Injection moulding plants need a six-axis robot arm with a take-out gripper that stands on the press, lifts flat-faced mouldings from the open mould and sets them on a belt beside or behind the machine. Floor space round the presses is taken. The plants run the robots in three shifts and pay for every repair, so a failed wrist motor must not cost a shift.

The press carries a welded steel pedestal, open at the top, made to take a ring of 1,060 mm outside and 800 mm inside diameter. Tools in stock fit ISO 9409-1-100-6-M8, and the robot must take them. The hall supplies three-phase 400 V and air at 6 bar; the air is warm and carries oil mist. The control cabinet stands apart and isn't part of this job.

The maker builds and machines robots in batches, 300 of this one a year. Tooling must pay for itself within two years' output, and the shop has no furnace for large parts.

| Need | Target |
|---|---|
| Load on the tool face, gripper included | 30 kg, centred up to 150 mm ahead of it and 100 mm off its axis |
| Reach, first axis to wrist centre | at least 2.5 m |
| Wrist centre below the pedestal's top | at least 1.4 m |
| Swing about the vertical | at least 270° |
| Speed | main axes 115°/s, wrist axes 220°/s |
| Shot held | 3 kg, gripped over at least 550 × 280 mm |
| Mass with gripper and mounting | at most 950 kg |
| Full-speed overrun of a main axis | no damage to structure or gears, even if the drive fails |
| Wrist motor change on the press | one person, one hour |
| Cost to make, without cabinet | €30,000 |

The designer's answer:

**What the brief loads**

The worst case for the shoulder is the arm stretched level with 30 kg at the tool. For the first axis it is a full-speed swing at full reach. Group masses below are estimates until castings are weighed: link arm 100 kg, elbow and forearm 90 kg, wrist 36 kg.

**Reaching out and down from a pedestal**

1. *The shoulder stands 700 mm ahead of axis 1 and 410 mm up.* With a link arm of 850 mm and a forearm of 1,220 mm offset by 145 mm, reach is 700 + 850 + √(1,220² + 145²) = 2,779 mm. The link arm can swing 165° forward from upright. At pedestal height its centre line is then 700 + 410·tan 15° = 810 mm out, so it passes the 530 mm plate edge by over 130 mm.

2. *A shoulder above axis 1 loses.* The arm would have to be 700 mm longer for the same reach. Static shoulder torque now is (100·0.4 + 90·1.0 + 36·1.95 + 30·2.4)·9.81 ≈ 2.7 kN m. Wrist and load alone would add (36 + 30)·9.81·0.7 = 0.45 kN m. That makes over 3.1 kN m, more than the motor holds.

3. *No balancer.* The shoulder motor holds 27 × 130 × 0.85 = 2.98 kN m. That covers 2.7 kN m, so the plant has no gas spring to maintain.

4. *The wrist motors sit behind the elbow.* Three motors of 5.4 kg at the wrist would act about 1.55 m further out and add 0.25 kN m, most of what is spare. Behind the elbow they are also away from the hot mould.

**Torque, axis by axis**

| Axis | Needs | Has |
|---|---|---|
| 1 | acceleration only, about 1,100 kg m² with the motor's rotor | 7.8 kN m peak: 138°/s in about 0.35 s |
| 2 | 2.7 kN m | 2.98 kN m; reducer 4.9 kN m |
| 3 | about 1.0 kN m | 1.6 kN m, set by the reducer |
| 4, 5 | 294 N × 0.335 m plus the hand, about 110 N m | 153 N m, set by the reducer |
| 6 | 294 N × 0.1 m = 29 N m | 153 N m |

5. *Bought drives, few kinds.* Axes 1 and 2 have the same type of motor and of cycloidal reducer (1:130). Axis 3 has a smaller pair (1:125). Axes 4 to 6 have the same type of motor and one size of strain wave unit (1:80), with a splined input to suit each axis. This keeps the plant's spare motors to three types. Every motor has a brake that closes without power.

6. *On axes 1 to 3 the reducers' own bearings are the joints.* Axis 1 carries a static tilting moment of about 5 kN m, and about 12 kN m while axis 2 lifts at full torque. Its twelve M16 screws on a 196 mm circle then see 4·12,000/(12·0.196) = 20 kN each at most, well below their preload. The reducer's tilting rating has yet to be checked against it.

**Three drives through one forearm**

7. *Three nested shafts* run forward: a 31 mm tube, a 21 mm tube and a 12 mm rod, all 42CrMo4. Motor 6 drives the rod directly; the other two drive through toothed belts on 34-tooth pulleys. The outer shaft turns reducer 4. The inner two turn bevel pairs in the fork, then belts along one cheek. One belt drives reducer 5, the other a second bevel pair and reducer 6.

8. *The wrist is a closed unit.* Its splined sockets plug on to the shafts, and twelve M8 screws hold the forearm to the elbow. The plant can swap it whole without opening a gear room. Shims set the bevel gears to 0.08 mm backlash.

9. *Wrist motors come off backwards.* Each has four screws. The belt pulleys are 58 mm over their flanges and pass through 64 mm openings. Jack screws tension the motors' belts.

**Structure**

10. *Moving castings are A356-T6, sand cast.* Iron at the same walls would weigh 2.7 times as much, and axis 2 has only 0.3 kN m to spare. Milling the link arm from solid would start with well over 200 kg of billet. Die-casting tools wouldn't pay back on 600 robots. The foundry does the heat treatment. Walls are 16 mm in the column and 13 mm in the link arm, with draft for the pattern and about 2 to 4 mm of stock on machined faces.

11. *Strength doesn't set the forearm's size.* At the tube's root the static moment is about 570 N m. A section 148 mm outside and 130 mm inside has a modulus of 129 cm³, so stress is only 4 MPa.

12. *The base is ductile iron.* It doesn't move, so its weight costs no torque. Eight 18 mm ribs tie the pedestal wall to the skirt. Eight M20 bolts on a 944 mm circle hold it to a 50 mm steel ring, which becomes the top of the press's pedestal.

**Stopping an overrun**

13. *Axis 1 meets 100 × 100 mm cellular buffers.* Energy is ½·1,100·2.41² = 3.2 kJ. A braking drive takes 7,800 N m × 0.183 rad = 1.4 kJ over the 10.5° available; the buffer must take the rest. With a dead drive it must take all 3.2 kJ, so these buffers have to be resized before release; a longer stroke may use up to 15° of swing at each end. The connector box stands where the column clears it at both ends of travel.

14. *Axis 2 has 80 × 80 mm buffers; axis 3 has only 40 × 30 mm ones.* These small ones suit a stop block that fits beside the elbow. They take an estimated 100 J. At full speed wrist and load alone bring ½·(36·1.1² + 30·1.55²)·2.9² ≈ 490 J, so axis 3 relies on the controller braking at its software limits. Before release it needs a bigger block and buffers, sized for the full energy with elbow and rotor; they may cost it some travel, and their fit in the 57 mm between elbow and link arm must still be shown. Axis 2's buffers have to be resized too: with a dead drive the stretched arm brings ½·550·2.27² = 1.4 kJ. An 80 × 80 mm buffer has half the volume of axis 1's, so that is nearly as much for its size as axis 1's 3.2 kJ.

**Holding the shot**

15. *Suction, not fingers.* Flat mouldings in a mould offer a face but no free edge. Twelve 40 mm cups, about 35 mm inside the lip, give 12 × 962 mm² × 0.06 N/mm² = 693 N at 0.6 bar of vacuum. At axis 1's full speed the shot pulls outward with 57 N. With friction of 0.5 that leaves (693 − 57) × 0.5 = 318 N along a vertical face, against 60 N for 3 kg accelerated upward at 1 g. Axis 1's full ramp at full reach asks about 75 N. Axis 2 at full torque asks most downward, about 118 N: its 7.8 kN m and the arm's 2.7 kN m turn an estimated 550 kg m², and drive the shot, 2.57 m out, down at 49 m/s², 39 more than gravity gives it. The factor is then 318/118 = 2.7, where a swung load asks for 2. On oily faces friction can fall to about 0.1, which leaves 64 N: too little. Cups of 24 mm, with 21 mm inside the lip, would give 249 N and leave (249 − 57) × 0.5 = 96 N, less than axis 2 asks.

16. *A 45° wedge* between flange and frame brings the middle of the cup field to about 66 mm from the flange's axis; mounted square it would be 183 mm off. The frame is 25 mm slotted aluminium profile, cut to length without tooling.

**Cables and air**

17. Motor and signal cables enter a box at the back of the base. They loop round axis 1 on a 3 mm acetal glide plate inside a sheet steel drum, climb the column, and those for the arm cross the elbow in two conduits. The resolver board has its own sealed hood in the box. A coiled air hose with a coiled bus cable inside it follows the wrist.

**Making**

- Base, column, motor cone, link arm, elbow, forearm and wrist castings: sand cast, then milled or turned at seats and joints, their cut edges broken by hand, and painted. Breaking the edges takes some minutes a casting; left sharp, they would cut the fitters' hands.
- Drum, box, lid and bracket: laser cut, rolled or bent, powder coated.
- Shafts, sleeves, pulleys and bevel gears: turned, with splines or teeth cut.
- Tool flange: turned 42CrMo4, with a 63 mm bore and six M8 on a 100 mm circle.
- Bought: motors, reducers, bearings, belts, seals, buffers, valves, cups and connectors.

**Assembly**

1. Bolt reducer 1 to the column, then to the base, and anchor the base to the ring.
2. Fit motor 1, reducer 2, the motor cone and motor 2, then the first half of the drum.
3. Bolt on the link arm and its stops.
4. Build the elbow on a bench with shafts, belts and wrist motors; join it through reducer 3 and fit motor 3.
5. Build, shim and grease the wrist aside, then plug it on.
6. Fit the connector box, harness, second half of the drum and lids, then the gripper. Three M20 threads in the column take lifting eyes.

**Check against the brief**

- Load of 30 kg: to be tested. Axis 2 has about 10% in hand on estimated masses.
- Reach: met, 2,779 mm against 2,500.
- Depth: met, 2,070·cos 15° − 145·sin 15° − 410 = 1,552 mm with the arm stretched, against 1,400.
- Swing: met, 300°, of which longer buffers on axis 1 may take up to 30°, leaving the 270° asked.
- Speed: met; the slowest main axis does 130°/s against 115, and the slowest wrist axis 245°/s against 220.
- Shot of 3 kg: to be tested on real mouldings, and oily, since 0.5 is for dry cups; dry, the sum gives a factor of 2.7. Oily, it predicts a slip, so the gripper needs cups that grip oily faces. Gentler ramps alone won't do: the shot's weight already takes 29 of the 64 N, which leaves almost nothing for acceleration at a factor of 2. Grip field: met, 670 × 350 mm against 550 × 280.
- Pedestal ring (1,060 and 800 mm), tool face, 400 V and 6 bar: met.
- Warm air with oil mist: missed. The grommets and blanking plugs are EPDM, which swells in oil, and must become NBR. The suction cups are silicone, which resists oil poorly; those that replace them must be of an oil-resistant rubber. The buyer has to name the hall's temperature, since heat lowers what motor 2 can hold.
- Three shifts: life not shown. It has to be worked out for reducers, belts and moving cables from the plant's cycle.
- Mass: to be weighed. A sum of the pieces gives about 860 kg, under 950 kg.
- Overrun: missed. Axis 3 needs its drive to brake, and its buffers and block are renewed after a hard hit. Axis 1 also counts on the drive for nearly half its energy. Axis 2's buffers are too small for a dead drive as well.
- Motor change in an hour: to be tested.
- Cost: not costed. Sand castings, shared drives and flat sheet parts serve it, but before release the parts have to be priced against €30,000, and the patterns and core boxes against two years' output.

The model doesn't have the changes against an overrun yet: it still has the 100 × 100 mm buffers on axis 1, the 80 × 80 mm ones on axis 2, and the small stop block and 40 × 30 mm buffers on axis 3.

design.py (build123d, millimetres) builds the pieces and their assembly, and ends with product, the parts list, where each made piece names the folder of its shop programs. Its other words: bodies: what moves as one, the first standing still; joins: how the copies of a body hold; joints: a tree, each at 0 in the pose drawn; couples: gears, screws, belts and cables; cables: drawn only; order: each copy with the way it comes from, and how far; show: about six seconds of the product at work; stands: false if it is held, hung or bolted down; mounted: what a wall, door or bench holds; edge: stands at a table's edge; part_of: the larger machine; yearly: how many are made in a year; spec: the ratings, loads, sizes and flows of such a product; drives: what moves each axis; tools: tool points with their payload; harnesses: wires and cables with their ends, holds and runs, cut to length. Part 1 of 5:

FILE: design.py
"""Six-axis shelf-mounted robot, 30 kg, with a take-out gripper for an injection moulding press."""

import functools
import math
from collections import defaultdict, namedtuple

from build123d import *


Bolts = namedtuple("Bolts", "plane spots size grip length kind", defaults=["ISO4762"])  # plane: the tapped face
Motor = namedtuple("Motor", "name side length spigot circle bolt shaft reach flange key grams rating")
Reducer = namedtuple("Reducer", "name outer spigot length flange case_bolts output_bolts pilot grams rating")
Bearing = namedtuple("Bearing", "name bore outer width")
Seal = namedtuple("Seal", "bore outer width")
Buffer = namedtuple("Buffer", "d length stud")
Stop = namedtuple("Stop", "radius height half buffer")  # half: the angle from the middle of a post or lug to the middle of the buffer
Shaft = namedtuple("Shaft", "outer bore start end splines")  # splines: diameter and length at start and end
Cut = namedtuple("Cut", "kind note plane sizes")


def polar(radius, angle):
    return radius * math.cos(math.radians(angle)), radius * math.sin(math.radians(angle))


def ring(circle, count, start=None):
    return [polar(circle / 2, (180 / count if start is None else start) + k * 360 / count) for k in range(count)]


def oblong(u0, u1, v0, v1, r=0):
    return [(u0, v0, r), (u1, v0, r), (u1, v1, r), (u0, v1, r)]


def square(side, r=0):
    return oblong(-side / 2, side / 2, -side / 2, side / 2, r)


def top(z, x=0, y=0):
    return Plane((x, y, z), (1, 0, 0), (0, 0, 1))


def under(z, x=0, y=0):
    return Plane((x, y, z), (1, 0, 0), (0, 0, -1))


def near(y, x=0, z=0):
    return Plane((x, y, z), (1, 0, 0), (0, -1, 0))


def far(y, x=0, z=0):
    return Plane((x, y, z), (1, 0, 0), (0, 1, 0))


def rear(x, y=0, z=0):
    return Plane((x, y, z), (0, 1, 0), (1, 0, 0))


def front(x, y=0, z=0):
    return Plane((x, y, z), (0, 1, 0), (-1, 0, 0))


def flipped(plane):
    return Plane(plane.origin, plane.x_dir, -plane.z_dir)


def turned(plane, angle):
    return Plane(plane.location * Rot(0, 0, angle))


def radial(radius, angle, z, on=Plane.XY):
    """Looks outward from the axis of a plane."""
    return Plane(on.location * Plane((*polar(radius, angle), z), (0, 0, 1), (*polar(1, angle), 0)).location)


def tangential(radius, angle, z, shift, on=Plane.XY):
    """Looks round the axis of a plane, from a face that lies shift beside the radius."""
    way = Vector(*polar(1, angle + math.copysign(90, shift)))
    return Plane(on.location * Plane(Vector(*polar(radius, angle), z) + way * abs(shift), (0, 0, 1), way).location)


# ---- Axes: each link is drawn in its own frame, with the arm along -x
SHOULDER_X, SHOULDER_Z, LINK, OFFSET, FOREARM, HAND = -700, 410, 850, 145, 1220, 170
SWING, LEAN, DIP, ROLL, TILT, SPIN, WEDGE = 49, 10.5, 17.5, 45, 49, -72, 45
BOX_TURN = 24
MOUNT_D, MOUNT_BORE, MOUNT_T, MOUNT_CHAMFER = 1060, 800, 50, 1.5  # the plate on the press
COLUMN = Pos(0, 0, MOUNT_T)
BASE = COLUMN * Rot(0, 0, -SWING)
UPPER = COLUMN * Pos(SHOULDER_X, 0, SHOULDER_Z) * Rot(0, LEAN, 0)
ARM = UPPER * Pos(0, 0, LINK) * Rot(0, -LEAN - DIP, 0)
WRIST = ARM * Pos(-FOREARM, 0, OFFSET)
FORK = WRIST * Rot(ROLL, 0, 0)
TILTER = FORK * Rot(0, -TILT, 0)
FLANGE = TILTER * Pos(-HAND, 0, 0) * Rot(SPIN, 0, 0)
GRIPPER = FLANGE * Rot(0, WEDGE, 0)

# ---- Shop sizes
DRAFT, STOCK, PRINT, LEAD_IN = 2, 4, 40, 0.5
PILOT_PLAY, SLIDE_PLAY, RING_GRIP, SLEEVE_GRIP, BUSH_GRIP, SEAL_GRIP, PLUG_GRIP = 0.06, 0.02, 0.01, 0.03, 0.05, 0.3, 1.2  # on the diameter
PITCH = {3: 0.5, 4: 0.7, 5: 0.8, 6: 1, 8: 1.25, 10: 1.5, 12: 1.75, 14: 1.5, 16: 2, 20: 2.5}  # M14 is the fine thread of the screw plugs
TAP_DRILL = {3: 2.5, 4: 3.3, 5: 4.2, 6: 5, 8: 6.8, 10: 8.5, 12: 10.2, 14: 12.5, 16: 14, 20: 17.5}
CLEARANCE = {3: 3.4, 4: 4.5, 5: 5.5, 6: 6.6, 8: 9, 10: 11, 12: 13.5, 16: 17.5, 20: 22}
WASHER = {5: (5.3, 15, 1.2), 6: (6.4, 12, 1.6), 12: (13, 24, 2.5), 16: (17, 30, 3)}  # bore, outside, thickness
CIRCLIP = {47: (49.5, 1.75), 55: (58, 2), 80: (83.5, 2.5)}  # DIN 472: groove, thickness
SHAFT_CLIP = {20: (19, 1.2), 30: (28.6, 1.5)}  # DIN 471: groove, thickness
SNAP_RING, CLIP_PLAY = (33, 1.5, 2.3), 0.1  # SB 32, without lugs: groove, thickness, width
WARM_GRIP = 0.02  # N7, for a bearing in aluminium that turns and runs warm
KEY_OVER, KEY_PLAY = {6: 2.5, 10: 3}, 0.3  # DIN 6885: a key's height over its shaft, and the room above it
SPLINE_MODULE, SPLINE_HOLE = {10: 0.5, 12: 0.5, 20: 0.5, 30: 1}, {10: 8.2, 12: 10.2, 20: 18, 30: 26.5}  # involute splines by their outside; the hole before broaching
SPLINE_ANGLE, SPLINE_PLAY = 25, 0.04
CLINCH_HOLE, LUG_T = 5.4, 1
DOWEL_SLIP, DOWEL_SLOT = 0.03, 1  # F7, where a piece slips over a dowel; a slot's room each way along its length
HEAD = {3: 5.5, 4: 7, 5: 8.5, 6: 10, 8: 13, 10: 16, 12: 18, 16: 24}
GAUGE_LONG, GAUGE_SHORT, GAUGE_GAP, NOTCH_DEPTH, NOTCH_L = 70, 14, 2, 1.5, 10  # a zeroing gauge's probe is pushed across the gap into a V-notch of the next link
GREASE_PLUG, GREASE_PLUG_L = 14, 12  # DIN 908
EYE_BOLT, EYE_BOLT_L, EYE_COLLAR = 20, 30, 40  # DIN 580, 1200 kg

# ---- Bought drives
MAIN_MOTOR = Motor("Main motor", 190, 280, 180, 215, 12, 38, 80, 18, 10, 27000, "27 N m at stall, 3000 rpm 400 V 18 A")
ELBOW_MOTOR = Motor("Elbow motor", 155, 225, 130, 165, 10, 32, 58, 14, 10, 15000, "16 N m at stall, 4000 rpm 400 V 13 A")
WRIST_MOTOR = Motor("Wrist motor", 96, 165, 80, 100, 6, 19, 40, 10, 6, 5400, "3 N m at stall, 6000 rpm 400 V 4.4 A")
MAIN_GEAR = Reducer("Main reducer", 325, 284, 125, (55, 85), (304, 16, 12), (196, 12, 16), 80, 57000, "size 500, 4900 N m, 1:130")
ELBOW_GEAR = Reducer("Elbow reducer", 238, 202, 104, (14, 37), (220, 12, 10), (136, 12, 12), 60, 22000, "size 160, 1600 N m, 1:125")
WRIST_GEAR = Reducer("Wrist reducer", 138, 108, 56, (22, 36), (124, 8, 6), (60, 8, 8), 40, 3300, "size 32, 153 N m, 1:80")
MAIN_RATIO, ELBOW_RATIO, WRIST_RATIO = 130, 125, 80
GEAR_SCREW, CENTRE_THREAD = Bolts(under(0), [(0, 0)], 12, 14, 35), 28  # DIN 332 centre thread in the motor shaft
SOCKET_APART, SOCKET_BACK, SOCKET_UP, SOCKET_LENGTH, SOCKET_SLANT = 44, 32, 22, 30, 28  # M23 angle sockets
B6804, B6006, B6908 = Bearing("6804", 20, 32, 7), Bearing("6006", 30, 55, 13), Bearing("6908", 40, 62, 12)
B6004, B3204, B61824 = Bearing("6004", 20, 42, 12), Bearing("3204", 20, 47, 20.6), Bearing("61824", 120, 150, 16)
WAVE_FRONT, WAVE_REAR, WAVE_SEAL, WAVE_SOCKET_Z = Bearing("front", 35, 47, 7), Bearing("rear", 40, 52, 7), Seal(40, 52, 4), 24
WAVE_BEARINGS = {17: WAVE_FRONT, 45: WAVE_REAR}  # by their places in the wrist reducer
BUFFER_1, BUFFER_2, BUFFER_3, BUFFER_5 = Buffer(100, 100, 12), Buffer(80, 80, 12), Buffer(40, 30, 8), Buffer(25, 20, 6)


def motor_bolts(motor, plane):
    return Bolts(plane, ring(motor.circle, 4), motor.bolt, motor.flange, 5 * round((motor.flange + 1.7 * motor.bolt) / 5))


def case_bolts(gear, plane):
    (circle, count, size), grip = gear.case_bolts, gear.flange[1] - gear.flange[0]
    return Bolts(plane, ring(circle, count), size, grip, 5 * round((grip + 1.7 * size) / 5))


def output_bolts(gear, plane, grip):
    circle, count, size = gear.output_bolts
    return Bolts(plane, ring(circle, count), size, grip, 5 * round((grip + 1.3 * size) / 5))


def stop_gap(stop):
    return stop.buffer.length / 2 + 1.5


def buffer_seat(stop, angle, side, on=Plane.XY):
    """The drafted flank of a stop post."""
    flank = flipped(tangential(stop.radius, angle + side * stop.half, stop.height, -side * stop_gap(stop), on))
    return Plane(flank.location * Rot(0, DRAFT, 0))


# ---- Base
BASE_R, SKIRT_Z, DECK_Z, BASE_WALL, PEDESTAL_R, GEAR_1_Z = 430, 98, 118, 12, 145, 160
DECK_T, RIB_T, RIB_Z, FLARE_R = 16, 18, 8, 190
FOOT, FOOT_Z, FOOT_ANGLES = [(385, -165, 0), (505, -125, 40), (505, 125, 40), (385, 165, 0)], 42, (45, 135, 225, 315)
FOOT_RIB, FOOT_PIN_R, FOOT_PIN_D = oblong(BASE_R - 14, 452, -42, 42, 10), 482, 10
ANCHORS = Bolts(top(0), [polar(472, a + s) for a in FOOT_ANGLES for s in (-8.5, 8.5)], 20, FOOT_Z - 2, 70, "ISO4017")
OUTPUT_1 = output_bolts(MAIN_GEAR, under(GEAR_1_Z), 25)
STOP_1, POST_1_ANGLE, POST_1_R, POST_1_Z, STOP_1_FLUTES = Stop(358, 250, 15, BUFFER_1), 45, 401, 300, ((312, 36), (402, 40))
GAUGE_1_R, NOTCH_1_ANGLE = 385, POST_1_ANGLE + 5
BUFFERS_1 = [buffer_seat(STOP_1, POST_1_ANGLE, side) for side in (1, -1)]
GLIDE_R, GLIDE_T, GLIDE_SEAT = (170, 416), 3, turned(top(DECK_Z), 122)  # the half ring under the cable loop
GLIDE_BOLTS = Bolts(GLIDE_SEAT, [*(polar(185, a) for a in (6, 62, 118, 174)), *(polar(400, a) for a in (2, 178))], 5, GLIDE_T, 10, "ISO7380")
DRUM_R, DRUM_SHEET, DRUM_Z, DRUM_HALF, DRUM_MIDDLE = 420, 2, (99, 299), 83, 96.7
DRUM_SCREWS, DRUM_SCREW_Z, STRIP_SCREW_Z, STRIP_W = (-62, 0, 62), 108, 280, 14
BOX_X, BOX_HALF, BOX_Z, BOX_SHEET, BOX_FLOOR_X = (412, 545), 95, (20, 294), 2, 445
BOX_NOTCH = (427, 103)
BOX_FLOOR_T = 5
BOX_WINDOW = oblong(-68, 68, 50, 262, 10)
BOX_BOLTS = Bolts(top(BOX_Z[0]), [(x, y) for x in (462, 522) for y in (-45, 45)], 6, BOX_FLOOR_T, 16)
BOX_EARTH = Bolts(top(BOX_Z[0]), [(492, 30)], 6, BOX_FLOOR_T + LUG_T, 16)
LID_SEAM = (178, 181)
LID_BOLTS = Bolts(rear(BOX_X[1]), [(y, z) for z in (42, 160, 199, 274) for y in (-78, 78)], 4, BOX_SHEET, 8)
POWER_PORT, DATA_PORT = near(-BOX_HALF, 478, 92), near(-BOX_HALF, 500, 244)
AIR_PORT, BUS_PORT = near(-BOX_HALF, 446, 178), near(-BOX_HALF, 446, 222)
POWER_BOLTS = Bolts(POWER_PORT, [(u, v) for u in (-32, 32) for v in (-52, 52)], 4, 5, 10)
DATA_BOLTS = Bolts(DATA_PORT, [(u, v) for u in (-18, 18) for v in (-38, 38)], 4, 5, 10)
POWER_WINDOW, DATA_WINDOW, PORT_HOLE, BACK_SHELL = (56, 88), (36, 52), 16, 16
BOARD_SIZE, BOARD_CORNER, BOARD_T, STANDOFF = (96, 160), 10, 1.6, 12
BOARD_SOCKETS = {k + 1: (34 * (k % 2) - 4, 36 * (k // 2) - 56) for k in range(7)}  # J1 to J7
BOARD_SEAT = near(BOX_HALF - BOX_SHEET - STANDOFF, 475, 198)
BOARD_BOLTS = Bolts(flipped(BOARD_SEAT.offset(BOARD_T)), [(u, v) for u in (-41, 41) for v in (-73, 0, 73)], 3, BOARD_T, 6)
SOCKET_SEAT, SOCKET_H, HOOD_FLOOR, HOOD_PLAY, HOOD_RIM = 12, 25, 3, 1, 13  # the sealed hood carries the board, and its rim is screwed hard to the box's wall
TAPE_W, TAPE_T, TAPE_REBATE = 4, 1.5, 1
HOOD_DEPTH = STANDOFF + BOARD_T + SOCKET_SEAT
HOOD_BOLTS = Bolts(flipped(BOARD_SEAT.offset(-STANDOFF)), [(u, v) for u in (-57, 57) for v in (-68, 0, 68)], 4, BOX_SHEET, 12)
SPACER_BOLTS = Bolts(BOARD_SEAT.offset(BOARD_T + SOCKET_SEAT), BOARD_BOLTS.spots, 3, HOOD_FLOOR, 8)
STATUS_LED, LIGHT_PIPE = (33, 49), (3, 13)
EXCITER_TAB, HEAT_PAD, HEAT_PAD_T, HEAT_PAD_GAP = (-39, -49), (14, 18), 1.5, 1.3  # the exciter's 2.5 W go through vias and a soft pad into a boss of the hood

# ---- Rotating column
DISC_R, DISC_Z, COLUMN_WALL, MOTOR_1_Z, PAD_R, GEAR_BOSS_R = 430, (305, 355), 16, 385, 135, 176
RING_R, RING_BORE_R, RING_Y, CONE_SEAT_Y, MOTOR_2_Y, LINK_SEAT_Y = 260, 238, -285, -167, -292, 112
RELIEF_X, RELIEF_Y, RELIEF_Z, RELIEF_CORNER, RELIEF_FILLET = -564, -138, 308, 10, 3  # the ring's back passes over the connector box while a buffer of axis 1 gives
LUG_ANGLE, LUG_ROOT_Z, LUG_BEVEL = POST_1_ANGLE + BOX_TURN + 180, 312, ((376, 195), (290, 273))  # the bevel clears the cable loop
RIM_PAD, RIM_PAD_Y, BEAM_THREAD = oblong(-120, -62, 345, 366, 6), (-270, -410), near(-270, 318, 436)
DECK_UNDER_Z, BEAM_FLOOR_Z, FLOOR_WINDOWS, FLOOR_WINDOW_D = (337, 347), 376, [(240, -220), (-300, -150)], 56
BEAM_CREST_Y = -230
BEAM_ROWS = [  # x, y0, y1, z0, z1, corner radii: near low, near high, far low, far high
    (-640, -270, -12, 312, 646, 12, 18, 30, 60), (-530, -270, -12, 312, 654, 12, 18, 30, 70),
    (-410, -270, -25, 312, 650, 12, 18, 30, 80), (-290, -270, -65, 312, 624, 12, 18, 20, 80),
    (-140, -270, -125, 312, 578, 12, 18, 12, 65), (-45, -270, -145, 312, 535, 12, 18, 12, 55),
    (70, -270, -150, 312, 490, 12, 18, 12, 50), (190, -270, -160, 312, 471, 12, 18, 12, 42),
    (332, -270, -190, 312, 459, 12, 18, 12, 28)]
AXIS_2 = far(0, SHOULDER_X, SHOULDER_Z)
CASE_1 = case_bolts(MAIN_GEAR, under(GEAR_1_Z + MAIN_GEAR.flange[1]))
CASE_2 = case_bolts(MAIN_GEAR, AXIS_2.offset(LINK_SEAT_Y - MAIN_GEAR.flange[1]))
MOTOR_1 = motor_bolts(MAIN_MOTOR, top(MOTOR_1_Z))
CONE_R, CONE_FOOT_R, CONE_TOP_R, CONE_PILOT, CONE_FLANGE, CONE_WALL = 230, 200, 140, 388, 18, 14
CONE_SEAT = near(CONE_SEAT_Y, SHOULDER_X, SHOULDER_Z)
CONE_BOLTS = Bolts(CONE_SEAT, [p for p in ring(430, 24) if p[1] < 210], 10, CONE_FLANGE, 35)
CONE_LUGS = ((90, 84, 62), (30, 26, 62))  # angle, width, height
CONE_PAD, CONE_PAD_H, CONE_PLAY = square(200, 24), 5, 0.15
MOTOR_2 = motor_bolts(MAIN_MOTOR, top(CONE_SEAT_Y - MOTOR_2_Y))
STOP_2, POST_2_ANGLES, POST_2_Y, FINGER_ANGLE, GAUGE_2_R = Stop(220, 60, 19, BUFFER_2), (-17, 87), 100, -70, 225
BUFFERS_2 = [buffer_seat(STOP_2, angle, side, AXIS_2) for angle, side in zip(POST_2_ANGLES, (-1, 1))]
EAR = [(-235, 20, 0), (-225, 150, 0), (-275, 140, 25), (-290, 95, 30)]
DECK_SLOT, DECK_SLOT_ANGLE = oblong(255, 355, -125, 125, 48), 58
BEAM_WINDOW, RING_WINDOW = (-300, 450, 45), (-220, 370, 28)  # centre and radius
LOOP_END_ANGLE = BOX_TURN - 27.5  # where the cable loop of axis 1 is clamped
CLAMP_UNDER_DECK, CLAMP_ON_DECK, CLAMP_ON_BASE = under(335, *polar(220, LOOP_END_ANGLE)), top(375, -190, 320), top(DECK_Z + 4, *polar(360, -45))
DRAINS, RING_DRAINS, PUSH_OUT_HOLES = [polar(380, a) for a in (-60, 20, 100, 160)], [polar(185, a) for a in (60, 135, 225, 315)], ring(320, 4, 0)
GAUGE_1 = top(POST_1_Z + GAUGE_GAP + GAUGE_LONG, *polar(GAUGE_1_R, NOTCH_1_ANGLE + BOX_TURN))
# The robot is hoisted by three eye bolts of the lifting tackle, with axis 2 at -80 and axis 3 at 140 degrees:
# its centre of mass then lies between them, the legs pass the arm, and they carry 325, 275 and 105 kg
EYE_ON_RING, EYE_ON_DECK, EYE_ON_BEAM = LIFTING_EYES = top(SHOULDER_Z + RING_R + 1, SHOULDER_X, -140), top(378, -300, 215), top(457, 309, -232)

# ---- Link arm: it runs along z
LINK_FACE_Y, LINK_WALL, LINK_FLOOR = 115, 13, 28
LINK_ROWS = [  # z, y0, y1, x0, x1, corner radii
    (20, 85, 262, -176, 176, 8, 8, 45, 45), (160, 85, 262, -164, 166, 8, 8, 50, 50),
    (300, 85, 258, -146, 153, 8, 8, 50, 50), (470, 85, 248, -124, 133, 8, 8, 48, 48),
    (625, 85, 238, -118, 108, 8, 8, 45, 45), (735, 85, 232, -137, 112, 8, 8, 40, 40),
    (840, 85, 228, -148, 130, 8, 8, 36, 36)]
LINK_HUBS = ((0, 185, 270, 156), (LINK, 158, 236, 130))  # z, radius, outer face, radius of the bowl
LINK_HOLLOW = (128, 744)  # it runs on beside the hubs, so that no heavy corner is left there
LINK_VENTS = [(x, z) for z in (0, LINK) for x in (-20, 20)]
LINK_TAIL, LINK_TAIL_T = [(60, 638, 0), (288, 780, 22), (222, 945, 60), (40, 990, 0)], 55
LINK_BOSSES, LINK_BOSS_D, LINK_PLUG_Z, PLUG_D = [(-106, 475), (109, 446), (-126, 328), (130, 328)], 34, 414, 36
OUTPUT_2 = output_bolts(MAIN_GEAR, far(LINK_SEAT_Y), LINK_FLOOR)
OUTPUT_3 = output_bolts(ELBOW_GEAR, far(LINK_SEAT_Y, 0, LINK), LINK_FLOOR)
STOP_3_R, STOP_3_ANGLE, STOP_3_T, STOP_3_DEEP = 213, 15, 50, 60
STOP_BOLTS = Bolts(near(LINK_SEAT_Y, 0, LINK), [(0, -STOP_3_R + 14), (0, -STOP_3_R - 12)], 10, STOP_3_T - 11, 65)
STOP_DOWELS, STOP_DOWEL = [(u, 4 - STOP_3_R) for u in (-28, 28)], (16, 32)  # they take the blow
GAUGE_2 = Plane(turned(far(POST_2_Y + GAUGE_GAP + GAUGE_LONG), POST_2_ANGLES[0]).location * Pos(GAUGE_2_R, 0))
LINK_EARTH = Bolts(far(253, -50, 500), [(0, 0)], 8, LUG_T, 16)
CLAMPS_ON_LINK = [far(264, 20, 330), far(246, 25, 550), far(238, 48, 714)]

# ---- Arm
NOSE_X, ARM_BACK_X, ARM_WALL, ARM_RIM, MOTOR_3_Y, HUMP_Y, ELBOW_R = -425, 225, 10, 22, -106, -165, 165
ARM_ROWS = [  # x, y0, y1, z0, z1, corner radii
    (-440, -96, 96, 49, 241, 92, 92, 92, 92), (-400, -97, 96, 48, 243, 86, 86, 90, 90),
    (-350, -100, 90, 40, 247, 52, 58, 70, 76), (-293, -100, 74, 14, 249, 30, 52, 45, 58),
    (-234, -100, 56, -29, 250, 18, 50, 26, 44), (-181, -100, 55, -73, 250, 15, 48, 20, 40),
    (-130, -100, 55, -103, 251, 14, 47, 20, 40), (-74, -100, 55, -119, 251, 14, 46, 20, 40),
    (0, -100, 55, -124, 252, 14, 45, 20, 40), (63, -100, 55, -114, 252, 14, 45, 20, 40),
    (126, -100, 55, -91, 252, 14, 45, 20, 40), (182, -100, 55, -66, 252, 14, 45, 20, 40),
    (240, -100, 55, -60, 252, 14, 45, 20, 40)]
HUMP = [(260, 96, 0), (260, 270, 0), (70, 258, 70), (22, 214, 14), (112, 188, 90), (160, 100, 20)]
BULKHEAD_X, REAR_BEARING_X, BELT_CENTRES, BELT_ANGLES, MOTOR_PLATE_T = (126, 151), 131, 115, {4: 156, 5: -90}, 20
WRIST_MOTORS = {k: (polar(BELT_CENTRES, a)[0], OFFSET + polar(BELT_CENTRES, a)[1]) for k, a in BELT_ANGLES.items()} | {6: (0, OFFSET)}
BELT_ROOM = [(36, -8, 30), (36, 190, 30), (-60, 230, 30), (-142, 230, 34), (-142, 152, 34), (-62, 112, 20), (-62, -8, 30)]
MOTOR_PLATE = [(55, -58, 20), (55, 252, 40), (-30, 266, 60), (-165, 262, 14), (-165, 102, 14), (-100, 100, 12), (-100, -58, 14)]
PLATE_BOLTS = Bolts(rear(ARM_BACK_X), [(-82, -38), (36, -38), (-82, 75), (-148, 120), (-120, 251), (-30, 242), (38, 218)], 8, MOTOR_PLATE_T, 35)
PLATE_DOWELS, DOWEL = [(-30, -38), (-70, 246)], (8, 20)
BELT_SLIDE, NUT_PLATE, NUT_PLATE_T, PULLEY_WAY = 2.5, 88, 10, 64  # motors 4 and 5 slide each way on nut plates, which jack screws draw outward
JACK_SCREWS = {4: Bolts(front(HUMP_Y, WRIST_MOTORS[4][1], NUT_PLATE_T / 2), [(0, 0)], 5, 0, 25), 5: Bolts(near(MOTOR_PLATE[0][1], 0, NUT_PLATE_T / 2), [(0, 0)], 5, 0, 55)}
CASE_3 = case_bolts(ELBOW_GEAR, far(LINK_SEAT_Y - ELBOW_GEAR.flange[1]))
MOTOR_3 = motor_bolts(ELBOW_MOTOR, near(MOTOR_3_Y))
LEAD_HOLE, LEAD_HOLE_D, BELT_PLUG = (-247, 78), 62, near(HUMP_Y + 2, 186, 188)
BELLY_PAD, BELLY_PAD_Y = [(-289, -7, 3), (-258, -30, 3), (-246, -13, 3), (-277, 10, 3)], (-10, 36)
LEAD_PORT = near(ARM_ROWS[4][1], *LEAD_HOLE)
ARM_LUG_ANGLE, ARM_LUG_HALF, LEAD_ENTRY, LEAD_ENTRY_D = 199, 17, far(86, -332, 90), 76
GAUGE_3_R, GAUGE_3_ANGLE = 171, -86
GAUGE_3 = near(LINK_SEAT_Y - GAUGE_GAP - GAUGE_LONG, *polar(GAUGE_3_R, GAUGE_3_ANGLE))
BRACKET_Z, BRACKET_SHEET, BRACKET_Y, BRACKET_HOLES = 130, 4, 288, ((-345, 44), (-280, 36))
BRACKET_LEG = [(-356, 102, 0), (-284, 102, 0), (-284, 250, 10), (-248, 262, 20), (-248, 322, 30), (-380, 322, 30), (-380, 258, 20), (-356, 246, 10)]
TRUNK_D, RISER_D, LEAD_D, SUPPLY_D = 39, 30, 36, 27  # over the spiral guards and the conduits
BRACKET_BOLTS = Bolts(far(94, -320, 160), [(-18, 0), (18, 0)], 8, BRACKET_SHEET, 16)
SHELF_Z, SHELF_T = 255, 8
SHELF = [(-290, -72, 10), (-149, -72, 6), (-149, -118, 10), (-121, -118, 10), (-121, -72, 6), (72, -72, 10), (72, 42, 10), (-290, 42, 10)]
SHELF_BOLTS = Bolts(top(SHELF_Z), [(-270, 0), (20, 6)], 8, SHELF_T, 20)
VALVE_BOLTS = Bolts(top(SHELF_Z + SHELF_T), [(-98, -40), (58, -40), (-256, -22), (-180, -22)], 5, 8, 16)
COUPLER_BOLTS = Bolts(top(272, 168, -105), [(-42, 0), (42, 0)], 5, 5, 16)
CLAMP_ON_SIDE, CLAMP_ON_SHELF, CLAMP_ON_TOP = near(-104, -115, 100), top(SHELF_Z + SHELF_T, -135, -105), top(SHELF_Z + SHELF_T, -130, 26)

# ---- Forearm and wrist: x is measured back from the wrist centre
SEAM_X, JOINT_X, ROOT_X, TUBE_R, WRIST_R, COLLAR_R, COLLAR_T, SEAM_W = 315, 575, FOREARM + NOSE_X, 76, 88, 97, 15, 2
TUBE_WALL, JOINT_PILOT, ROOT_PILOT, PILOT_H = 11, 84, 146, 5
ROOT_BOLTS = Bolts(front(ROOT_X), ring(174, 12), 8, COLLAR_T, 30)
JOINT_WALL, KEEPER_T = 16, 2
JOINT_BOLTS = Bolts(rear(JOINT_X), ring(106, 8), 8, JOINT_WALL + KEEPER_T, 30)
FORK_BACK_X, CROTCH_X, CHEEK_R, CHEEK_Y, CHEEK_IN_Y, BELT_FLOOR_Y = 313, 135, 73, (-117, 96), (-98, 62), 72
FORK_ROWS = [  # x, z0, z1, y0, y1, corner radii
    (0, -68, 68, -116, 101, 14, 5, 14, 5), (70, -66, 66, -115, 101, 22, 5, 22, 5),
    (135, -70, 70, -98, 101, 34, 5, 34, 5), (190, -76, 76, -83, 101, 32, 12, 32, 12),
    (245, -82, 82, -82, 101, 38, 24, 38, 24), (285, -86, 86, -85, 100, 62, 52, 62, 52),
    (305, -87, 87, -87, 90, 82, 80, 82, 80), (325, -87, 87, -87, 87, 83, 83, 83, 83)]
COVER_RIM_ROWS = [(x, -z, z, 82, 101.8, 4, 4, 4, 4) for x, z in ((0, 71), (70, 70), (135, 74), (190, 79), (235, 82), (258, 78), (276, 50))]
CROSS_5_X, CROSS_6_X, GEAR_ROOM = 245, 190, oblong(167, 282, -56, 56, 24)
GEAR_ROOM_Y, CAP_Y, CAP_D, CAP_BORE, CAP_T, CAP_SUNK = (-60, 38), -80, 80, 72, 4, 9
BELT_WELL = [(-50, -52, 49), (120, -52, 200), (275, -31, 26), (275, 31, 26), (120, 52, 200), (-50, 52, 49)]
COVER = [(-67, -66, 65), (130, -66, 200), (290, -46, 38), (290, 46, 38), (130, 66, 200), (-67, 66, 65)]
COVER_T, COVER_SKIN = 18, 2.5
TILT_RANGE, STOP_5_ANGLE = 119, 120.5  # two pads on the tilting housing's nose meet the buffers squarely, just past the axis's range
STOP_5_LUG, STOP_5_Z = oblong(112, 220, -62, -28, 5), 92
STOP_5_PAD, STOP_5_PAD_SIDE = (-99, -45, 63), 30  # the middle of the upper pad
BUFFERS_5 = [Plane(Rot(0, side * STOP_5_ANGLE, 0) * seat(side * (STOP_5_PAD[2] + BUFFER_5.length), *STOP_5_PAD[:2]).location) for side, seat in ((1, under), (-1, top))]
CAP_RING, CAP_GROOVE = (67, 3), (67.2, -7, -3)  # O-ring: bore, cord; groove: diameter, from, to
COVER_BOLTS = Bolts(far(CHEEK_Y[1]), [(-58, 0), (282, 0), *[(x, s * z) for x, z in ((10, 58), (120, 58), (235, 44)) for s in (1, -1)]], 4, COVER_T - 5, 20)
HUB_X, HUB_D, HUB_PILOT, NECK_BAND_X, NECK_X = 317, 128, 62, 378, 443  # the fork's neck spans from the main bearing of axis 4 to its reducer
NECK_DOWEL, *NECK_SPOTS = ring(86, 12)
NECK_BOLTS = Bolts(rear(HUB_X), NECK_SPOTS, 8, B61824.width, 30)
CASE_4 = case_bolts(WRIST_GEAR, rear(NECK_X))
BUSH_L, BUSH_BORE = CHEEK_IN_Y[0] - CHEEK_Y[0], 32  # the bushes that centre reducers 4 and 5
OUTPUT_4 = output_bolts(WRIST_GEAR, rear(NECK_X + WRIST_GEAR.flange[1]), BUSH_L)
CASE_5 = case_bolts(WRIST_GEAR, near(CHEEK_IN_Y[0] + WRIST_GEAR.flange[1]))
CASE_5_RING, CASE_5_GROOVE = (107, 2.5), (111.9, -16.3, -13)  # the O-ring round the spigot of reducer 5, which closes the tilting housing's gear room
OUTPUT_5 = output_bolts(WRIST_GEAR, near(CHEEK_IN_Y[0]), 13)
FLANGE_T, FLANGE_D, FLANGE_BORE, FLANGE_DOWEL = 20, 125, 63, (50, 0)  # ISO 9409-1-100-6-M8
CASE_6 = case_bolts(WRIST_GEAR, front(FLANGE_T - HAND + WRIST_GEAR.flange[1]))
OUTPUT_6 = output_bolts(WRIST_GEAR, top(0), 6)._replace(length=16)
TILTER_R, TILTER_WAIST_R, TILTER_FAR_Y = 70, 59, 58
TRUNNION_BOLTS, TRUNNION_PILOT, TRUNNION_D = Bolts(far(BELT_FLOOR_Y), ring(77, 4, 0), 4, 5, 12), 64, 88
GAUGE_4_ANGLE, GAUGE_4_X, GAUGE_5_R, GAUGE_5_ANGLE, GAUGE_6_X, GAUGE_ARM_T = 205, SEAM_X + 76, 78, 225, -158, 8
GAUGE_4 = radial(WRIST_GEAR.outer / 2 + GAUGE_GAP + GAUGE_SHORT, GAUGE_4_ANGLE, GAUGE_4_X, rear(0))
GAUGE_5, GAUGE_6 = far(TILTER_FAR_Y + GAUGE_GAP + GAUGE_SHORT, *polar(GAUGE_5_R, GAUGE_5_ANGLE)), far(FLANGE_D / 2 + GAUGE_GAP + GAUGE_SHORT, GAUGE_6_X)
GAUGE_ARM = oblong(GAUGE_6_X - 10, -91, -11, 11, 5)
GAUGE_ARM_BOLTS = Bolts(far(GAUGE_6.origin.Y - GAUGE_ARM_T), [(-108, 0), (-98, 0)], 5, GAUGE_ARM_T, 16)
FORK_PLUGS, TILTER_PLUGS = [under(-72, x) for x in (200, 250)], [under(-60, 0, y) for y in (-18, 16)]  # fill and drain
WRIST_PLUG, NOSE_PLUG = radial(WRIST_R - 4, 225, GAUGE_4_X + 4, rear(0)), top(56, -84)  # they open the rooms beside reducers 4 and 6

# ---- Wrist gear train
# Both gear rooms are sealed, and 70% full of fluid gear grease NLGI 00, so that every pair dips at work: 0.8 l in the fork, 0.23 l in the tilting housing
BEVEL_MODULE, BEVEL_TEETH, BEVEL_BACKLASH, BEVEL_ADDENDUM, BEVEL_DEDENDUM = 2.5, 16, 0.08, 2.1, 3  # the backlash of a pair
BEVEL_TOE, BEVEL_HEEL, PINION_SHOULDER, BEVEL_6_SHOULDER, BEVEL_6_END = 14, 23, 42, 25, 49  # from the apex; the bearings start at the shoulders
SHIM_D, SHIM_T = 24, 0.5  # picked to set each mesh
PINION_D, PINION_BORE, END_FLOAT, TRUNNION_NOSE_Y = B3204.bore + RING_GRIP, 13, 0.5, 37
PINION_SEAL, TRUNNION_SEAL, IDLER_SEAL, QUILL_SEAL, STUB_SEAL = SEALS = Seal(20, 47, 7), Seal(50, 62, 7), Seal(20, 28, 4), Seal(10, 14, 3), Seal(12, 16, 3)
QUILL_NEEDLE, STUB_NEEDLE, NEEDLE_GRIP = Bearing("HK1012", 10, 14, 12), Bearing("HK1210", 12, 16, 10), 0.02  # a cup as sold is so much over size, its seat (N6) under
END_CAP_W, TRUNNION_SHOULDER_D, SEAL_LEAD = 7, 46, (2, 2.5)  # the cone that opens a seal's lip: on the diameter, and its length
IDLER_RELIEF = (37, 1)  # diameter and depth, so that the trunnion's shoulder touches only the outer ring of the 6004
BELT_PITCH, BELT_W, BELT_T, CORD_LINE, GROOVE_R, GROOVE_DEPTH = 5, 12, 1.8, 0.57, 1.6, 2.1  # HTD 5M
REAR_TEETH, WRIST_TEETH, PULLEY_FACE, PULLEY_FLANGE, PULLEY_L, PULLEY_SPLINE, PULLEY_RECESS = 34, 32, 13, 1, 15, 12, 30
BELT_X, PULLEY_Y = {4: 174, 5: 189}, {6: 77, 5: 93}  # rear faces of the shaft pulleys, and inner faces of the fork's
MOTOR_HUB_X, MOTOR_HUB_D, MOTOR_BORE_L, COUPLING_L, KEY_SCREW_Z = 240, 36, 36, 50, 18
PLUG_IN_X = CROSS_5_X + PULLEY_Y[5]  # the wrist is a closed unit, whose splined sleeves plug on to the long shafts one after the other
SLEEVE_5, SLEEVE_5_SEAT, SLEEVE_6, TIP_6 = (25, PLUG_IN_X, 428), 16, (13, 410, 438), (10, 14)  # the sleeves' outside, and where their splines start and end
INNER_BEARING_X, CLIP_ROOM = 164, (29, 2)  # shaft 5's bearing in the pulley of shaft 4, and the room for the circlip before it
HUB_4_X, HUB_5_X, SHAFT_4_END = REAR_BEARING_X + B6006.width, INNER_BEARING_X + B6804.width, INNER_BEARING_X - CLIP_ROOM[1]
SHAFTS = {4: Shaft(31, 23, -787, SHAFT_4_END, ((30, 24), (30, SHAFT_4_END - HUB_4_X))), 5: Shaft(21, 14, -808, BELT_X[5], ((20, 18), (20, BELT_X[5] - HUB_5_X))),
          6: Shaft(12, 0, -794, 204, (TIP_6, (12, 14.5)))}
SPLINE_D, CLIP_LAND = {axis: s.splines[-1][0] for axis, s in SHAFTS.items()}, 5
STUB = Shaft(12, 0, CROSS_6_X - BEVEL_6_END + END_FLOAT, SLEEVE_6[1] + TIP_6[1], ((12, 13.5), TIP_6))
QUILL = Shaft(10, 0, CHEEK_IN_Y[0] + WAVE_SOCKET_Z, PULLEY_Y[5] + PULLEY_SPLINE - END_FLOAT, ((10, 34), (10, PULLEY_SPLINE - END_FLOAT)))
GUIDES, GUIDE_L, GUIDE_GROOVE = {5: (-740, -290), 6: (-760, -440, -120)}, 10, 0.4  # with the steady bearing they keep the shafts' whirling speeds over 6000 rpm
FLANGE_SCREW, STUB_SCREW = Bolts(top(-END_FLOAT), [(0, 0)], 4, 2 + END_FLOAT, 12, "ISO7380"), Bolts(under(STUB.start), [(0, 0)], 5, END_FLOAT, 12, "ISO7380")
QUILL_SCREW = Bolts(under(QUILL.start), [(0, 0)], 4, 7, 16)  # it draws the quill into the wave generator, whose bearings take the thrust
ROLLER_D, ROLLER_THROW, BELT_SLACK = 32, 6, 10  # drawn at the middle of their throw, where they take up the slack; they give 3.5 mm of belt each way
ROLLERS = {k: Bolts(far(BELT_FLOOR_Y, x, z), [(0, 0)], 5, PULLEY_Y[k] + PULLEY_L - BELT_FLOOR_Y, length, "ISO7380") for k, x, z, length in ((5, 139, -9, 45), (6, 69, 13.5, 30))}

# ---- Gripper: it faces -x, and the flange's centre is its origin; its cups stand in a grid
PROFILE, SLOT, BAR_X, POST_X = 25, (6, 2, 10, 6.5), -169.5, -144.5  # slot: mouth, lip, width, depth
BAR_L, BAR_ZS, POST_L, POST_YS, CUP_YS, CUP_DROP = 680, (12, -143, -298), 370, (-265, -87.5, 87.5, 265), (-315, -155, 155, 315), 40
HOLDER, HOLDER_T = oblong(-12, 12, -54, 36, 4), 12
ADAPTER, ADAPTER_T, CAGE_HALF, CAGE_T = oblong(-100, 100, -85, 110, 3), 15, 100, 8
TOOL_BOLTS = Bolts(top(0), ring(100, 6), 8, ADAPTER_T, 25)
CAGE = [(-157, -240, 5), (-8, -240, 12), (80, -160, 12), (76, -78, 5), (-62, 60, 5), (-157, 44, 5)]
CAGE_WINDOW = [(-115, -195, 12), (-40, -195, 12), (-40, -45, 12), (-115, 20, 12)]
CAGE_EDGE, CAGE_POST_ZS, RAILS = (-60, 10, 85), (-76, -210), ((-24, -222), (10, -180))
MODULE_YS = (-62, 62)
MANIFOLD_Z, MANIFOLD_PORTS = -268, (-54, -18, 18, 54)
SWITCH_Y, INLET_AT, BUS_COUPLING_AT = -205, (-18, -150), (-70, -100)


# ======== Sketches and features

def corners(points):
    """Start, middle, end and signed radius of each corner of a rounded polygon."""
    out = []
    for before, here, after in zip(points[-1:] + points[:-1], points, points[1:] + points[:1]):
        p, r = Vector(here[:2]), here[2] if len(here) > 2 else 0
        a, b = (Vector(before[:2]) - p).normalized(), (Vector(after[:2]) - p).normalized()
        if not r:
            out.append((p, p, p, 0))
            continue
        half = math.acos(a.dot(b)) / 2
        middle = p + (a + b).normalized() * (r / math.sin(half) - r)
        out.append((p + a * (r / math.tan(half)), middle, p + b * (r / math.tan(half)), math.copysign(r, b.cross(a).Z)))
    return out


def outline(points, plane=Plane.XY):
    """The sketch of a rounded polygon: points are (u, v) or (u, v, radius)."""
    turns, edges = corners(points), []
    for (start, middle, end, r), following in zip(turns, turns[1:] + turns[:1]):
        if r:
            edges.append(Edge.make_three_point_arc(start, middle, end))
        if (following[0] - end).length > 1e-6:
            edges.append(Edge.make_line(end, following[0]))
    face = Face(Wire(edges))
    return (face if face.normal_at().Z > 0 else -face).moved(plane.location)


def disc(d, plane=Plane.XY, at=(0, 0)):
    return Face(Wire.make_circle(d / 2)).moved(plane.location * Pos(*at))


def spin(points, plane=Plane.XY, mode=Mode.ADD):
    """Revolves a profile of (radius, height) about the plane's normal."""
    revolve(outline(points, Plane(plane.location * Plane.XZ.location)), Axis(plane.origin, plane.z_dir), mode=mode)


def sleeve(bore, outer, z0, z1, plane=Plane.XY, mode=Mode.ADD):
    spin(oblong(bore / 2, outer / 2, z0, z1), plane, mode)


def pierce(plane, spots, d, depth):
    extrude([disc(d, plane, at) for at in spots], -depth, mode=Mode.SUBTRACT)


def boss(plane, d, depth, stock=STOCK / 2, slope=12):
    """A cast pad under a face that will be machined."""
    spin([(0, -depth), (d / 2 + rise(depth, slope), -depth), (d / 2, stock), (0, stock + rise(d / 2, 4))], plane)


def rise(length, angle=DRAFT):
    return length * math.tan(math.radians(angle))


def section(row, parting, axes):
    """A cast section: a rounded box whose sides lean in from the parting."""
    at, u0, u1, v0, v1, *radii = row
    along, pull, across = (Vector(a) for a in axes)
    lean0, lean1, flip = rise(parting - u0), rise(u1 - parting), along.cross(pull).dot(across)
    points = [(parting, v0, 0), (u1, v0 + lean1, radii[2]), (u1, v1 - lean1, radii[3]), (parting, v1, 0), (u0, v1 - lean0, radii[1]), (u0, v0 + lean0, radii[0])]
    return outline([(u, v * flip, r) for u, v, r in points], Plane(along * at, pull, along))


def row_at(rows, at):
    """The row at any place, on curves that pass through the given rows without overshoot."""
    rates = [[(q - p) / (b[0] - a[0]) for p, q in zip(a, b)] for a, b in zip(rows, rows[1:])]
    slopes = [rates[0], *([2 * p * q / (p + q) if p * q > 0 else 0 for p, q in zip(a, b)] for a, b in zip(rates, rates[1:])), rates[-1]]
    k = max(i for i in range(len(rows) - 1) if rows[i][0] <= at)
    h = rows[k + 1][0] - rows[k][0]
    t = (at - rows[k][0]) / h
    return [a + t * t * (3 - 2 * t) * (b - a) + h * t * (1 - t) * ((1 - t) * p - t * q) for a, b, p, q in zip(rows[k], rows[k + 1], slopes[k], slopes[k + 1])]


def sections(rows, parting, axes, wall=0, span=None, step=36):
    """Evenly spaced sections for a loft; with a wall, those of the room inside."""
    start, end = span or (rows[0][0], rows[-1][0])
    count, out = max(round((end - start) / step), 3), []
    for k in range(count + 1):
        at, u0, u1, v0, v1, *radii = row_at(rows, start + (end - start) * k / count)
        out.append(section((at, u0 + wall, u1 - wall, v0 + wall, v1 - wall, *(max(r - wall, 5) for r in radii)), parting, axes))
    return out


ALONG_X, ALONG_Z, ALONG_FORK = ((1, 0, 0), (0, 1, 0), (0, 0, 1)), ((0, 0, 1), (0, 1, 0), (1, 0, 0)), ((1, 0, 0), (0, 0, 1), (0, 1, 0))


def drafted_ends(x0, x1, reach, plane):
    """Trims a casting to x0 and x1 plus stock, with draft from the parting at the plane's v = 0."""
    least, most = STOCK / 2 - rise(reach, 1.2), STOCK / 2 + rise(reach, 1.2)
    ends = [(x0 - most, 0), (x0 - least, -2 * reach), (x1 + least, -2 * reach), (x1 + most, 0), (x1 + least, 2 * reach), (x0 - least, 2 * reach)]
    extrude(outline(ends, plane.offset(-500)), 1000, mode=Mode.INTERSECT)


CUTS = []  # the machined features of the piece being built


def face_round(note, plane, d, cored=0, stock=STOCK + 2, spots=((0, 0),)):
    """Faces a round pad down to the plane."""
    CUTS.append(Cut("face", note, plane, dict(d=d, cored=cored, stock=stock, spots=spots)))
    pierce(plane.offset(stock), spots, d, stock)


def face_flat(note, plane, area, stock=STOCK + 2):
    """Faces an open rectangle (u0, u1, v0, v1) down to the plane."""
    CUTS.append(Cut("flat", note, plane, dict(area=area, stock=stock)))
    extrude(outline(oblong(*area), plane), stock, mode=Mode.SUBTRACT)


def bore(note, plane, d, depth, cored=0, fit=True, spots=((0, 0),)):
    """A round seat; one that fits is H7 and has a lead-in."""
    CUTS.append(Cut("bore", note, plane, dict(d=d, depth=depth, cored=cored, fit=fit, spots=spots)))
    mouth = [(d / 2, -LEAD_IN), (d / 2 + LEAD_IN, 0)] if fit else [(d / 2, 0)]
    for at in spots:
        spin([(0, 0), (0, -depth), (d / 2, -depth), *mouth], Plane(plane.location * Pos(*at)), Mode.SUBTRACT)


def spigot(note, plane, d, height, outer):
    """Faces a ring down to the plane and leaves a chamfered pilot in its middle."""
    CUTS.append(Cut("spigot", note, plane, dict(d=d, height=height, outer=outer)))
    spin([(d / 2, 0), (outer / 2, 0), (outer / 2, height), (d / 2 - LEAD_IN, height), (d / 2, height - LEAD_IN)], plane, Mode.SUBTRACT)


def line_bore(note, plane, d, depth):
    """Finishes a rough hole from the set-up of the seat that it is in line with."""
    CUTS.append(Cut("line", note, plane, dict(d=d, depth=depth, spots=[(0, 0)])))
    pierce(plane, [(0, 0)], d, depth)


def undercut(note, plane, d, width):
    """A groove in a bore, from the plane outward."""
    CUTS.append(Cut("undercut", note, plane, dict(d=d, width=width, spots=[(0, 0)])))
    sleeve(0, d, 0, width, plane, Mode.SUBTRACT)


def circlip_groove(face, bore_d):
    """Behind what lies in the bore, whose outer face is the plane."""
    undercut("circlip groove", face, CIRCLIP[bore_d][0], CIRCLIP[bore_d][1] + CLIP_PLAY)


def notch(plane, u=0):
    """The V-notch that a zeroing gauge feels, along the plane's u."""
    CUTS.append(Cut("notch", "zeroing notch", plane, dict(spots=[(u - NOTCH_L / 2, 0), (u + NOTCH_L / 2, 0)])))
    half = NOTCH_DEPTH + 0.04
    extrude(outline(oblong(u - NOTCH_L / 2 - half, u + NOTCH_L / 2 + half, -half, half, half), flipped(plane)), NOTCH_DEPTH, taper=45, mode=Mode.SUBTRACT)


def pocket(note, plane, points, depth, cored=False):
    """Of a pocket that is open already, only the wall is cut."""
    CUTS.append(Cut("pocket", note, plane, dict(points=points, depth=depth, cored=cored)))
    extrude(outline(points, plane), -depth, mode=Mode.SUBTRACT)


def holes(plane, spots, profile):
    tool = Solid.revolve(outline(profile, Plane.XZ), 360, Axis.Z)
    add([tool.moved(plane.location * Pos(*at)) for at in spots], mode=Mode.SUBTRACT)


def drill(note, plane, spots, d, depth, ream=False):
    CUTS.append(Cut("drill", note, plane, dict(spots=spots, d=d, depth=depth, ream=ream)))
    holes(plane, spots, [(0, 0), (d / 2, 0), (d / 2, -depth), (0, -depth - rise(d / 2, 20))])


def tap(note, plane, spots, size, depth, run_out=3):
    r, drilled = TAP_DRILL[size] / 2, depth + run_out * PITCH[size]
    CUTS.append(Cut("tap", note, plane, dict(spots=spots, size=size, depth=depth, drilled=drilled)))
    holes(plane, spots, [(0, 0), (size / 2, 0), (size / 2, -depth), (r, -depth), (r, -drilled), (0, -drilled - rise(r, 20))])


def tap_for(note, bolts, run_out=3):
    tap(note, bolts.plane, bolts.spots, bolts.size, bolts.length - bolts.grip + 2 * PITCH[bolts.size], run_out)


def clear_for(note, bolts, sunk=0, head=None):
    """Clearance holes, with the heads' seats counterbored from sunk above them."""
    if sunk:
        face_round(note + " seats", bolts.plane.offset(bolts.grip), (head or HEAD[bolts.size]) + 2, stock=sunk, spots=bolts.spots)
    drill(note, bolts.plane.offset(bolts.grip), bolts.spots, CLEARANCE[bolts.size], bolts.grip + 0.5)


def stud_seat(note, plane, d=30, depth=17):
    """A spot face with an M8 thread, for a clamp or an earth screw."""
    face_round(note, plane, d)
    tap(note, plane, [(0, 0)], 8, depth)


def gauge_seat(plane, d, wall, stock=STOCK + 2):
    face_round("gauge cartridge", plane, d, stock=stock)
    tap("gauge cartridge", plane, [(0, 0)], 8, 15, run_out=max((wall - 13) / PITCH[8], 3))


def grease_ports(planes, wall):
    for plane in planes:
        face_round("grease plug", plane, 24, stock=12)
        tap("grease plug", plane, [(0, 0)], GREASE_PLUG, GREASE_PLUG_L + 3, run_out=(wall - GREASE_PLUG_L) / PITCH[GREASE_PLUG])


def buffer_thread(plane, buffer):
    tap("buffer", plane, [(0, 0)], buffer.stud, 2 * buffer.stud)


def dowel_holes(plane, spots, dowel=DOWEL, slip=0):
    drill("dowels", plane, spots, dowel[0] + slip, dowel[1] / 2 + 2, ream=True)


def dowel_slot(plane, spot, toward=(0, 0)):
    """For a dowel that only clocks the piece: it points to the pilot or dowel that centres it."""
    seat = turned(Plane(plane.location * Pos(*spot)), math.degrees(math.atan2(toward[1] - spot[1], toward[0] - spot[0])))
    width, depth = DOWEL[0] + DOWEL_SLIP, DOWEL[1] / 2 + 2
    CUTS.append(Cut("slot", "dowel slot", seat, dict(d=width, depth=depth, spots=[(-DOWEL_SLOT, 0), (DOWEL_SLOT, 0)])))
    for r, deep, taper in ((width / 2, depth, 0), (width / 2 + LEAD_IN, LEAD_IN, 45)):
        extrude(outline(oblong(-r - DOWEL_SLOT, r + DOWEL_SLOT, -r, r, r), flipped(seat)), deep, taper=taper, mode=Mode.SUBTRACT)


def on(bolts, plane):
    """The same screws, seen from another piece's origin."""
    return bolts._replace(plane=plane)

# ======== Castings: the skin and the cores, then the machining

def stop_post(stop, angle, start, end, on=Plane.XY, flutes=(), within=0):
    """A post or lug whose flanks meet the buffers squarely; flutes (radius, diameter) thin it to an H, and it stays within a radius."""
    grown, root = rise(abs(stop.height - start)), turned(on.offset(start), angle)
    reach, root, length = stop.buffer.d / 2 + grown, root if end > start else flipped(root), abs(end - start)
    points = [Vector(polar(stop.radius + out * reach, s * stop.half)) + Vector(polar(stop_gap(stop) - grown, s * (stop.half - 90))) for out, s in ((-1, -1), (1, -1), (1, 1), (-1, 1))]
    with BuildPart() as part:
        extrude(outline([(p.X, p.Y, 6 + grown) for p in points], root), length, taper=DRAFT)
        for radius, d in flutes:
            spin([(0, 0), (d / 2, 0), (d / 2 + rise(length, 1.2), length), (0, length)], turned(Plane(root.location * Pos(radius, 0)), 180 * (radius < stop.radius)), Mode.SUBTRACT)
        if within:
            spin([(0, 0), (within, 0), (within - rise(length, 1.2), length), (0, length)], turned(root, 180), Mode.INTERSECT)
    return part.part


@functools.cache
def base_core():
    """The pedestal's wall flares down to the floor, and eight ribs of full depth tie it to the skirt."""
    inner, deck, roof = BASE_R - BASE_WALL, DECK_Z - DECK_T, GEAR_1_Z - OUTPUT_1.grip - STOCK
    with BuildPart() as bay:
        wall = [(FLARE_R + RIB_T + 4, RIB_Z - 1), (inner, RIB_Z - 1), (inner - 10, deck), (PEDESTAL_R + 14, deck)]
        revolve(outline(wall, Plane.XZ), Axis.Z, 45)
        for flank in (far(RIB_T / 2), tangential(0, 45, 0, -RIB_T / 2)):
            split(bisect_by=flank, keep=Keep.TOP)
        fillet(bay.edges() - bay.faces().sort_by(Axis.Z)[0].edges(), 14)
    with BuildPart() as part:
        spin([(0, -PRINT), (inner - 1, -PRINT), (inner + 2, -STOCK), (inner + 1, RIB_Z), (FLARE_R, RIB_Z, 5), (PEDESTAL_R - 13, deck, 30), (PEDESTAL_R - 15, roof, 10), (0, roof)])
        add([bay.part.rotate(Axis.Z, angle) for angle in range(0, 360, 45)])
    return part.part


@functools.cache
def base_skin():
    with BuildPart() as part:
        spin([(0, -STOCK), (BASE_R + rise(SKIRT_Z), -STOCK), (BASE_R, SKIRT_Z - 2, 4), (DRUM_R + 3, SKIRT_Z + 2), (DRUM_R + 2, DECK_Z),
              (PEDESTAL_R + 3, DECK_Z, 12), (PEDESTAL_R, GEAR_1_Z + PILOT_H + STOCK), (0, GEAR_1_Z + PILOT_H + STOCK)])
        for angle in FOOT_ANGLES:
            extrude(outline(FOOT, turned(top(-STOCK), angle)), FOOT_Z + STOCK, taper=2 * DRAFT)
            extrude(outline(FOOT_RIB, turned(top(FOOT_Z - 2), angle)), SKIRT_Z - FOOT_Z - 4, taper=DRAFT)
        extrude(outline(oblong(400, BOX_X[1] - 5, -BOX_HALF + 15, BOX_HALF - 15, 12), top(-STOCK)), BOX_Z[0] + 2 * STOCK, taper=DRAFT)
        add(stop_post(STOP_1, POST_1_ANGLE, DECK_Z - 2, POST_1_Z + STOCK / 2, flutes=STOP_1_FLUTES, within=POST_1_R))
        boss(CLAMP_ON_BASE, 26, 8)
    return part.part


def make_base_frame():
    with BuildPart() as part:
        add(base_skin())
        add(base_core(), mode=Mode.SUBTRACT)
        face_round("mounting face", under(0), 2 * BOX_X[1] + 10, cored=2 * BASE_R - 40, stock=STOCK)
        face_round("screw seat", OUTPUT_1.plane.offset(OUTPUT_1.grip), 232, stock=STOCK + 1)
        face_round("pilot top", top(GEAR_1_Z + PILOT_H), 2 * PEDESTAL_R + 10, stock=STOCK)
        spigot("reducer seat", top(GEAR_1_Z), MAIN_GEAR.pilot - PILOT_PLAY, PILOT_H, 2 * PEDESTAL_R + 10)
        spigot("drum seat", top(SKIRT_Z), 2 * DRUM_R, DECK_Z - SKIRT_Z, 2 * DRUM_R + 40)
        clear_for("reducer screws", OUTPUT_1)
        face_round("anchor seats", top(ANCHORS.grip), 44, stock=3, spots=ANCHORS.spots)
        drill("anchors", under(0), ANCHORS.spots, CLEARANCE[ANCHORS.size], FOOT_Z + 1)
        pocket("gate", under(0), oblong(BOX_X[1] - 8, BOX_X[1] + 20, -BOX_HALF, BOX_HALF, 12), BOX_Z[0] + 2 * STOCK)
        pocket("box seat", top(BOX_Z[0] + STOCK + 1), oblong(BOX_FLOOR_X - 5, BOX_X[1] + 15, -BOX_HALF, BOX_HALF, 12), STOCK + 1)
        tap_for("box screws", BOX_BOLTS)
        tap_for("earth screw", BOX_EARTH)
        stud_seat("harness clamp", CLAMP_ON_BASE)
        tap_for("glide plate screws", GLIDE_BOLTS)
        drill("pin holes", top(FOOT_Z), [polar(FOOT_PIN_R, angle) for angle in FOOT_ANGLES], FOOT_PIN_D, FOOT_Z + 1)
        face_round("post top", top(POST_1_Z, *polar(STOP_1.radius, POST_1_ANGLE)), 1.6 * BUFFER_1.d, stock=3)
        notch(turned(top(POST_1_Z), NOTCH_1_ANGLE), GAUGE_1_R)
        for side, buffer in zip((1, -1), BUFFERS_1):
            buffer_thread(buffer, BUFFER_1)
            for angle in DRUM_SCREWS:
                tap("drum screw", radial(DRUM_R, side * DRUM_MIDDLE + angle, DRUM_SCREW_Z), [(0, 0)], 5, 12)
    return part.part


@functools.cache
def stop_lug():
    """It hangs from a pad under the deck."""
    with BuildPart() as part:
        add(stop_post(STOP_1, LUG_ANGLE, LUG_ROOT_Z + 2, STOP_1.height - BUFFER_1.d / 2, flutes=STOP_1_FLUTES))
        spin([(0, LUG_BEVEL[0][1]), *LUG_BEVEL, (0, LUG_BEVEL[1][1])], mode=Mode.SUBTRACT)
        pad = [(285, LUG_ROOT_Z, 30), (DISC_R - 8, LUG_ROOT_Z), (DISC_R - 8, 350), (215, 350)]
        revolve(outline(pad, Plane(Rot(0, 0, LUG_ANGLE - 13) * Plane.XZ.location)), Axis.Z, 26)
    return part.part


def box_relief(wall=0):
    """The dent in the shoulder ring's underside, or that with its wall."""
    with BuildPart() as part:
        side = oblong(RELIEF_X - wall, SHOULDER_X + RING_R + wall, SHOULDER_Z - RING_R, RELIEF_Z + wall, RELIEF_CORNER + wall)
        extrude(outline(side, near(0)), wall - RELIEF_Y, taper=1.2)
        fillet(part.faces().sort_by(Axis.Y)[0].edges(), RELIEF_FILLET + wall)
    return part.part


@functools.cache
def column_skin():
    seat_1, seat_2 = CASE_1.plane.origin.Z - STOCK, CASE_2.plane.origin.Y + STOCK
    with BuildPart() as part:
        spin([(0, seat_1 - PRINT - 12), (GEAR_BOSS_R + 30, seat_1 - PRINT), (DISC_R - 6, DISC_Z[0] - 2), (DISC_R, DISC_Z[0], 3), (DISC_R, DISC_Z[1], 6),
              (PAD_R + 6, MOTOR_1_Z - 6), (PAD_R, MOTOR_1_Z + 2), (0, MOTOR_1_Z + 10)])  # its underside is the print of the main core
        spin([(0, RING_Y), (RING_R, RING_Y, 8), (RING_R + rise(-RING_Y, 1.5), 0), (GEAR_BOSS_R + 2, 0), (GEAR_BOSS_R, seat_2), (0, seat_2)], AXIS_2)
        add(box_relief(), mode=Mode.SUBTRACT)
        loft(sections(BEAM_ROWS, BEAM_CREST_Y, ALONG_X, step=48))
        extrude(outline(EAR, near(0, SHOULDER_X, SHOULDER_Z)), 34, taper=DRAFT)
        extrude(outline(RIM_PAD, near(RIM_PAD_Y[0])), RIM_PAD_Y[0] - RIM_PAD_Y[1], taper=1.2)
        for angle in POST_2_ANGLES:
            add(stop_post(STOP_2, angle, 0, POST_2_Y + STOCK / 2, AXIS_2))
        add(stop_lug())
        boss(GAUGE_1, 26, 20)
        boss(CLAMP_ON_DECK, 26, 20, slope=30)
        boss(EYE_ON_DECK, EYE_COLLAR + 2, 24)
    return part.part
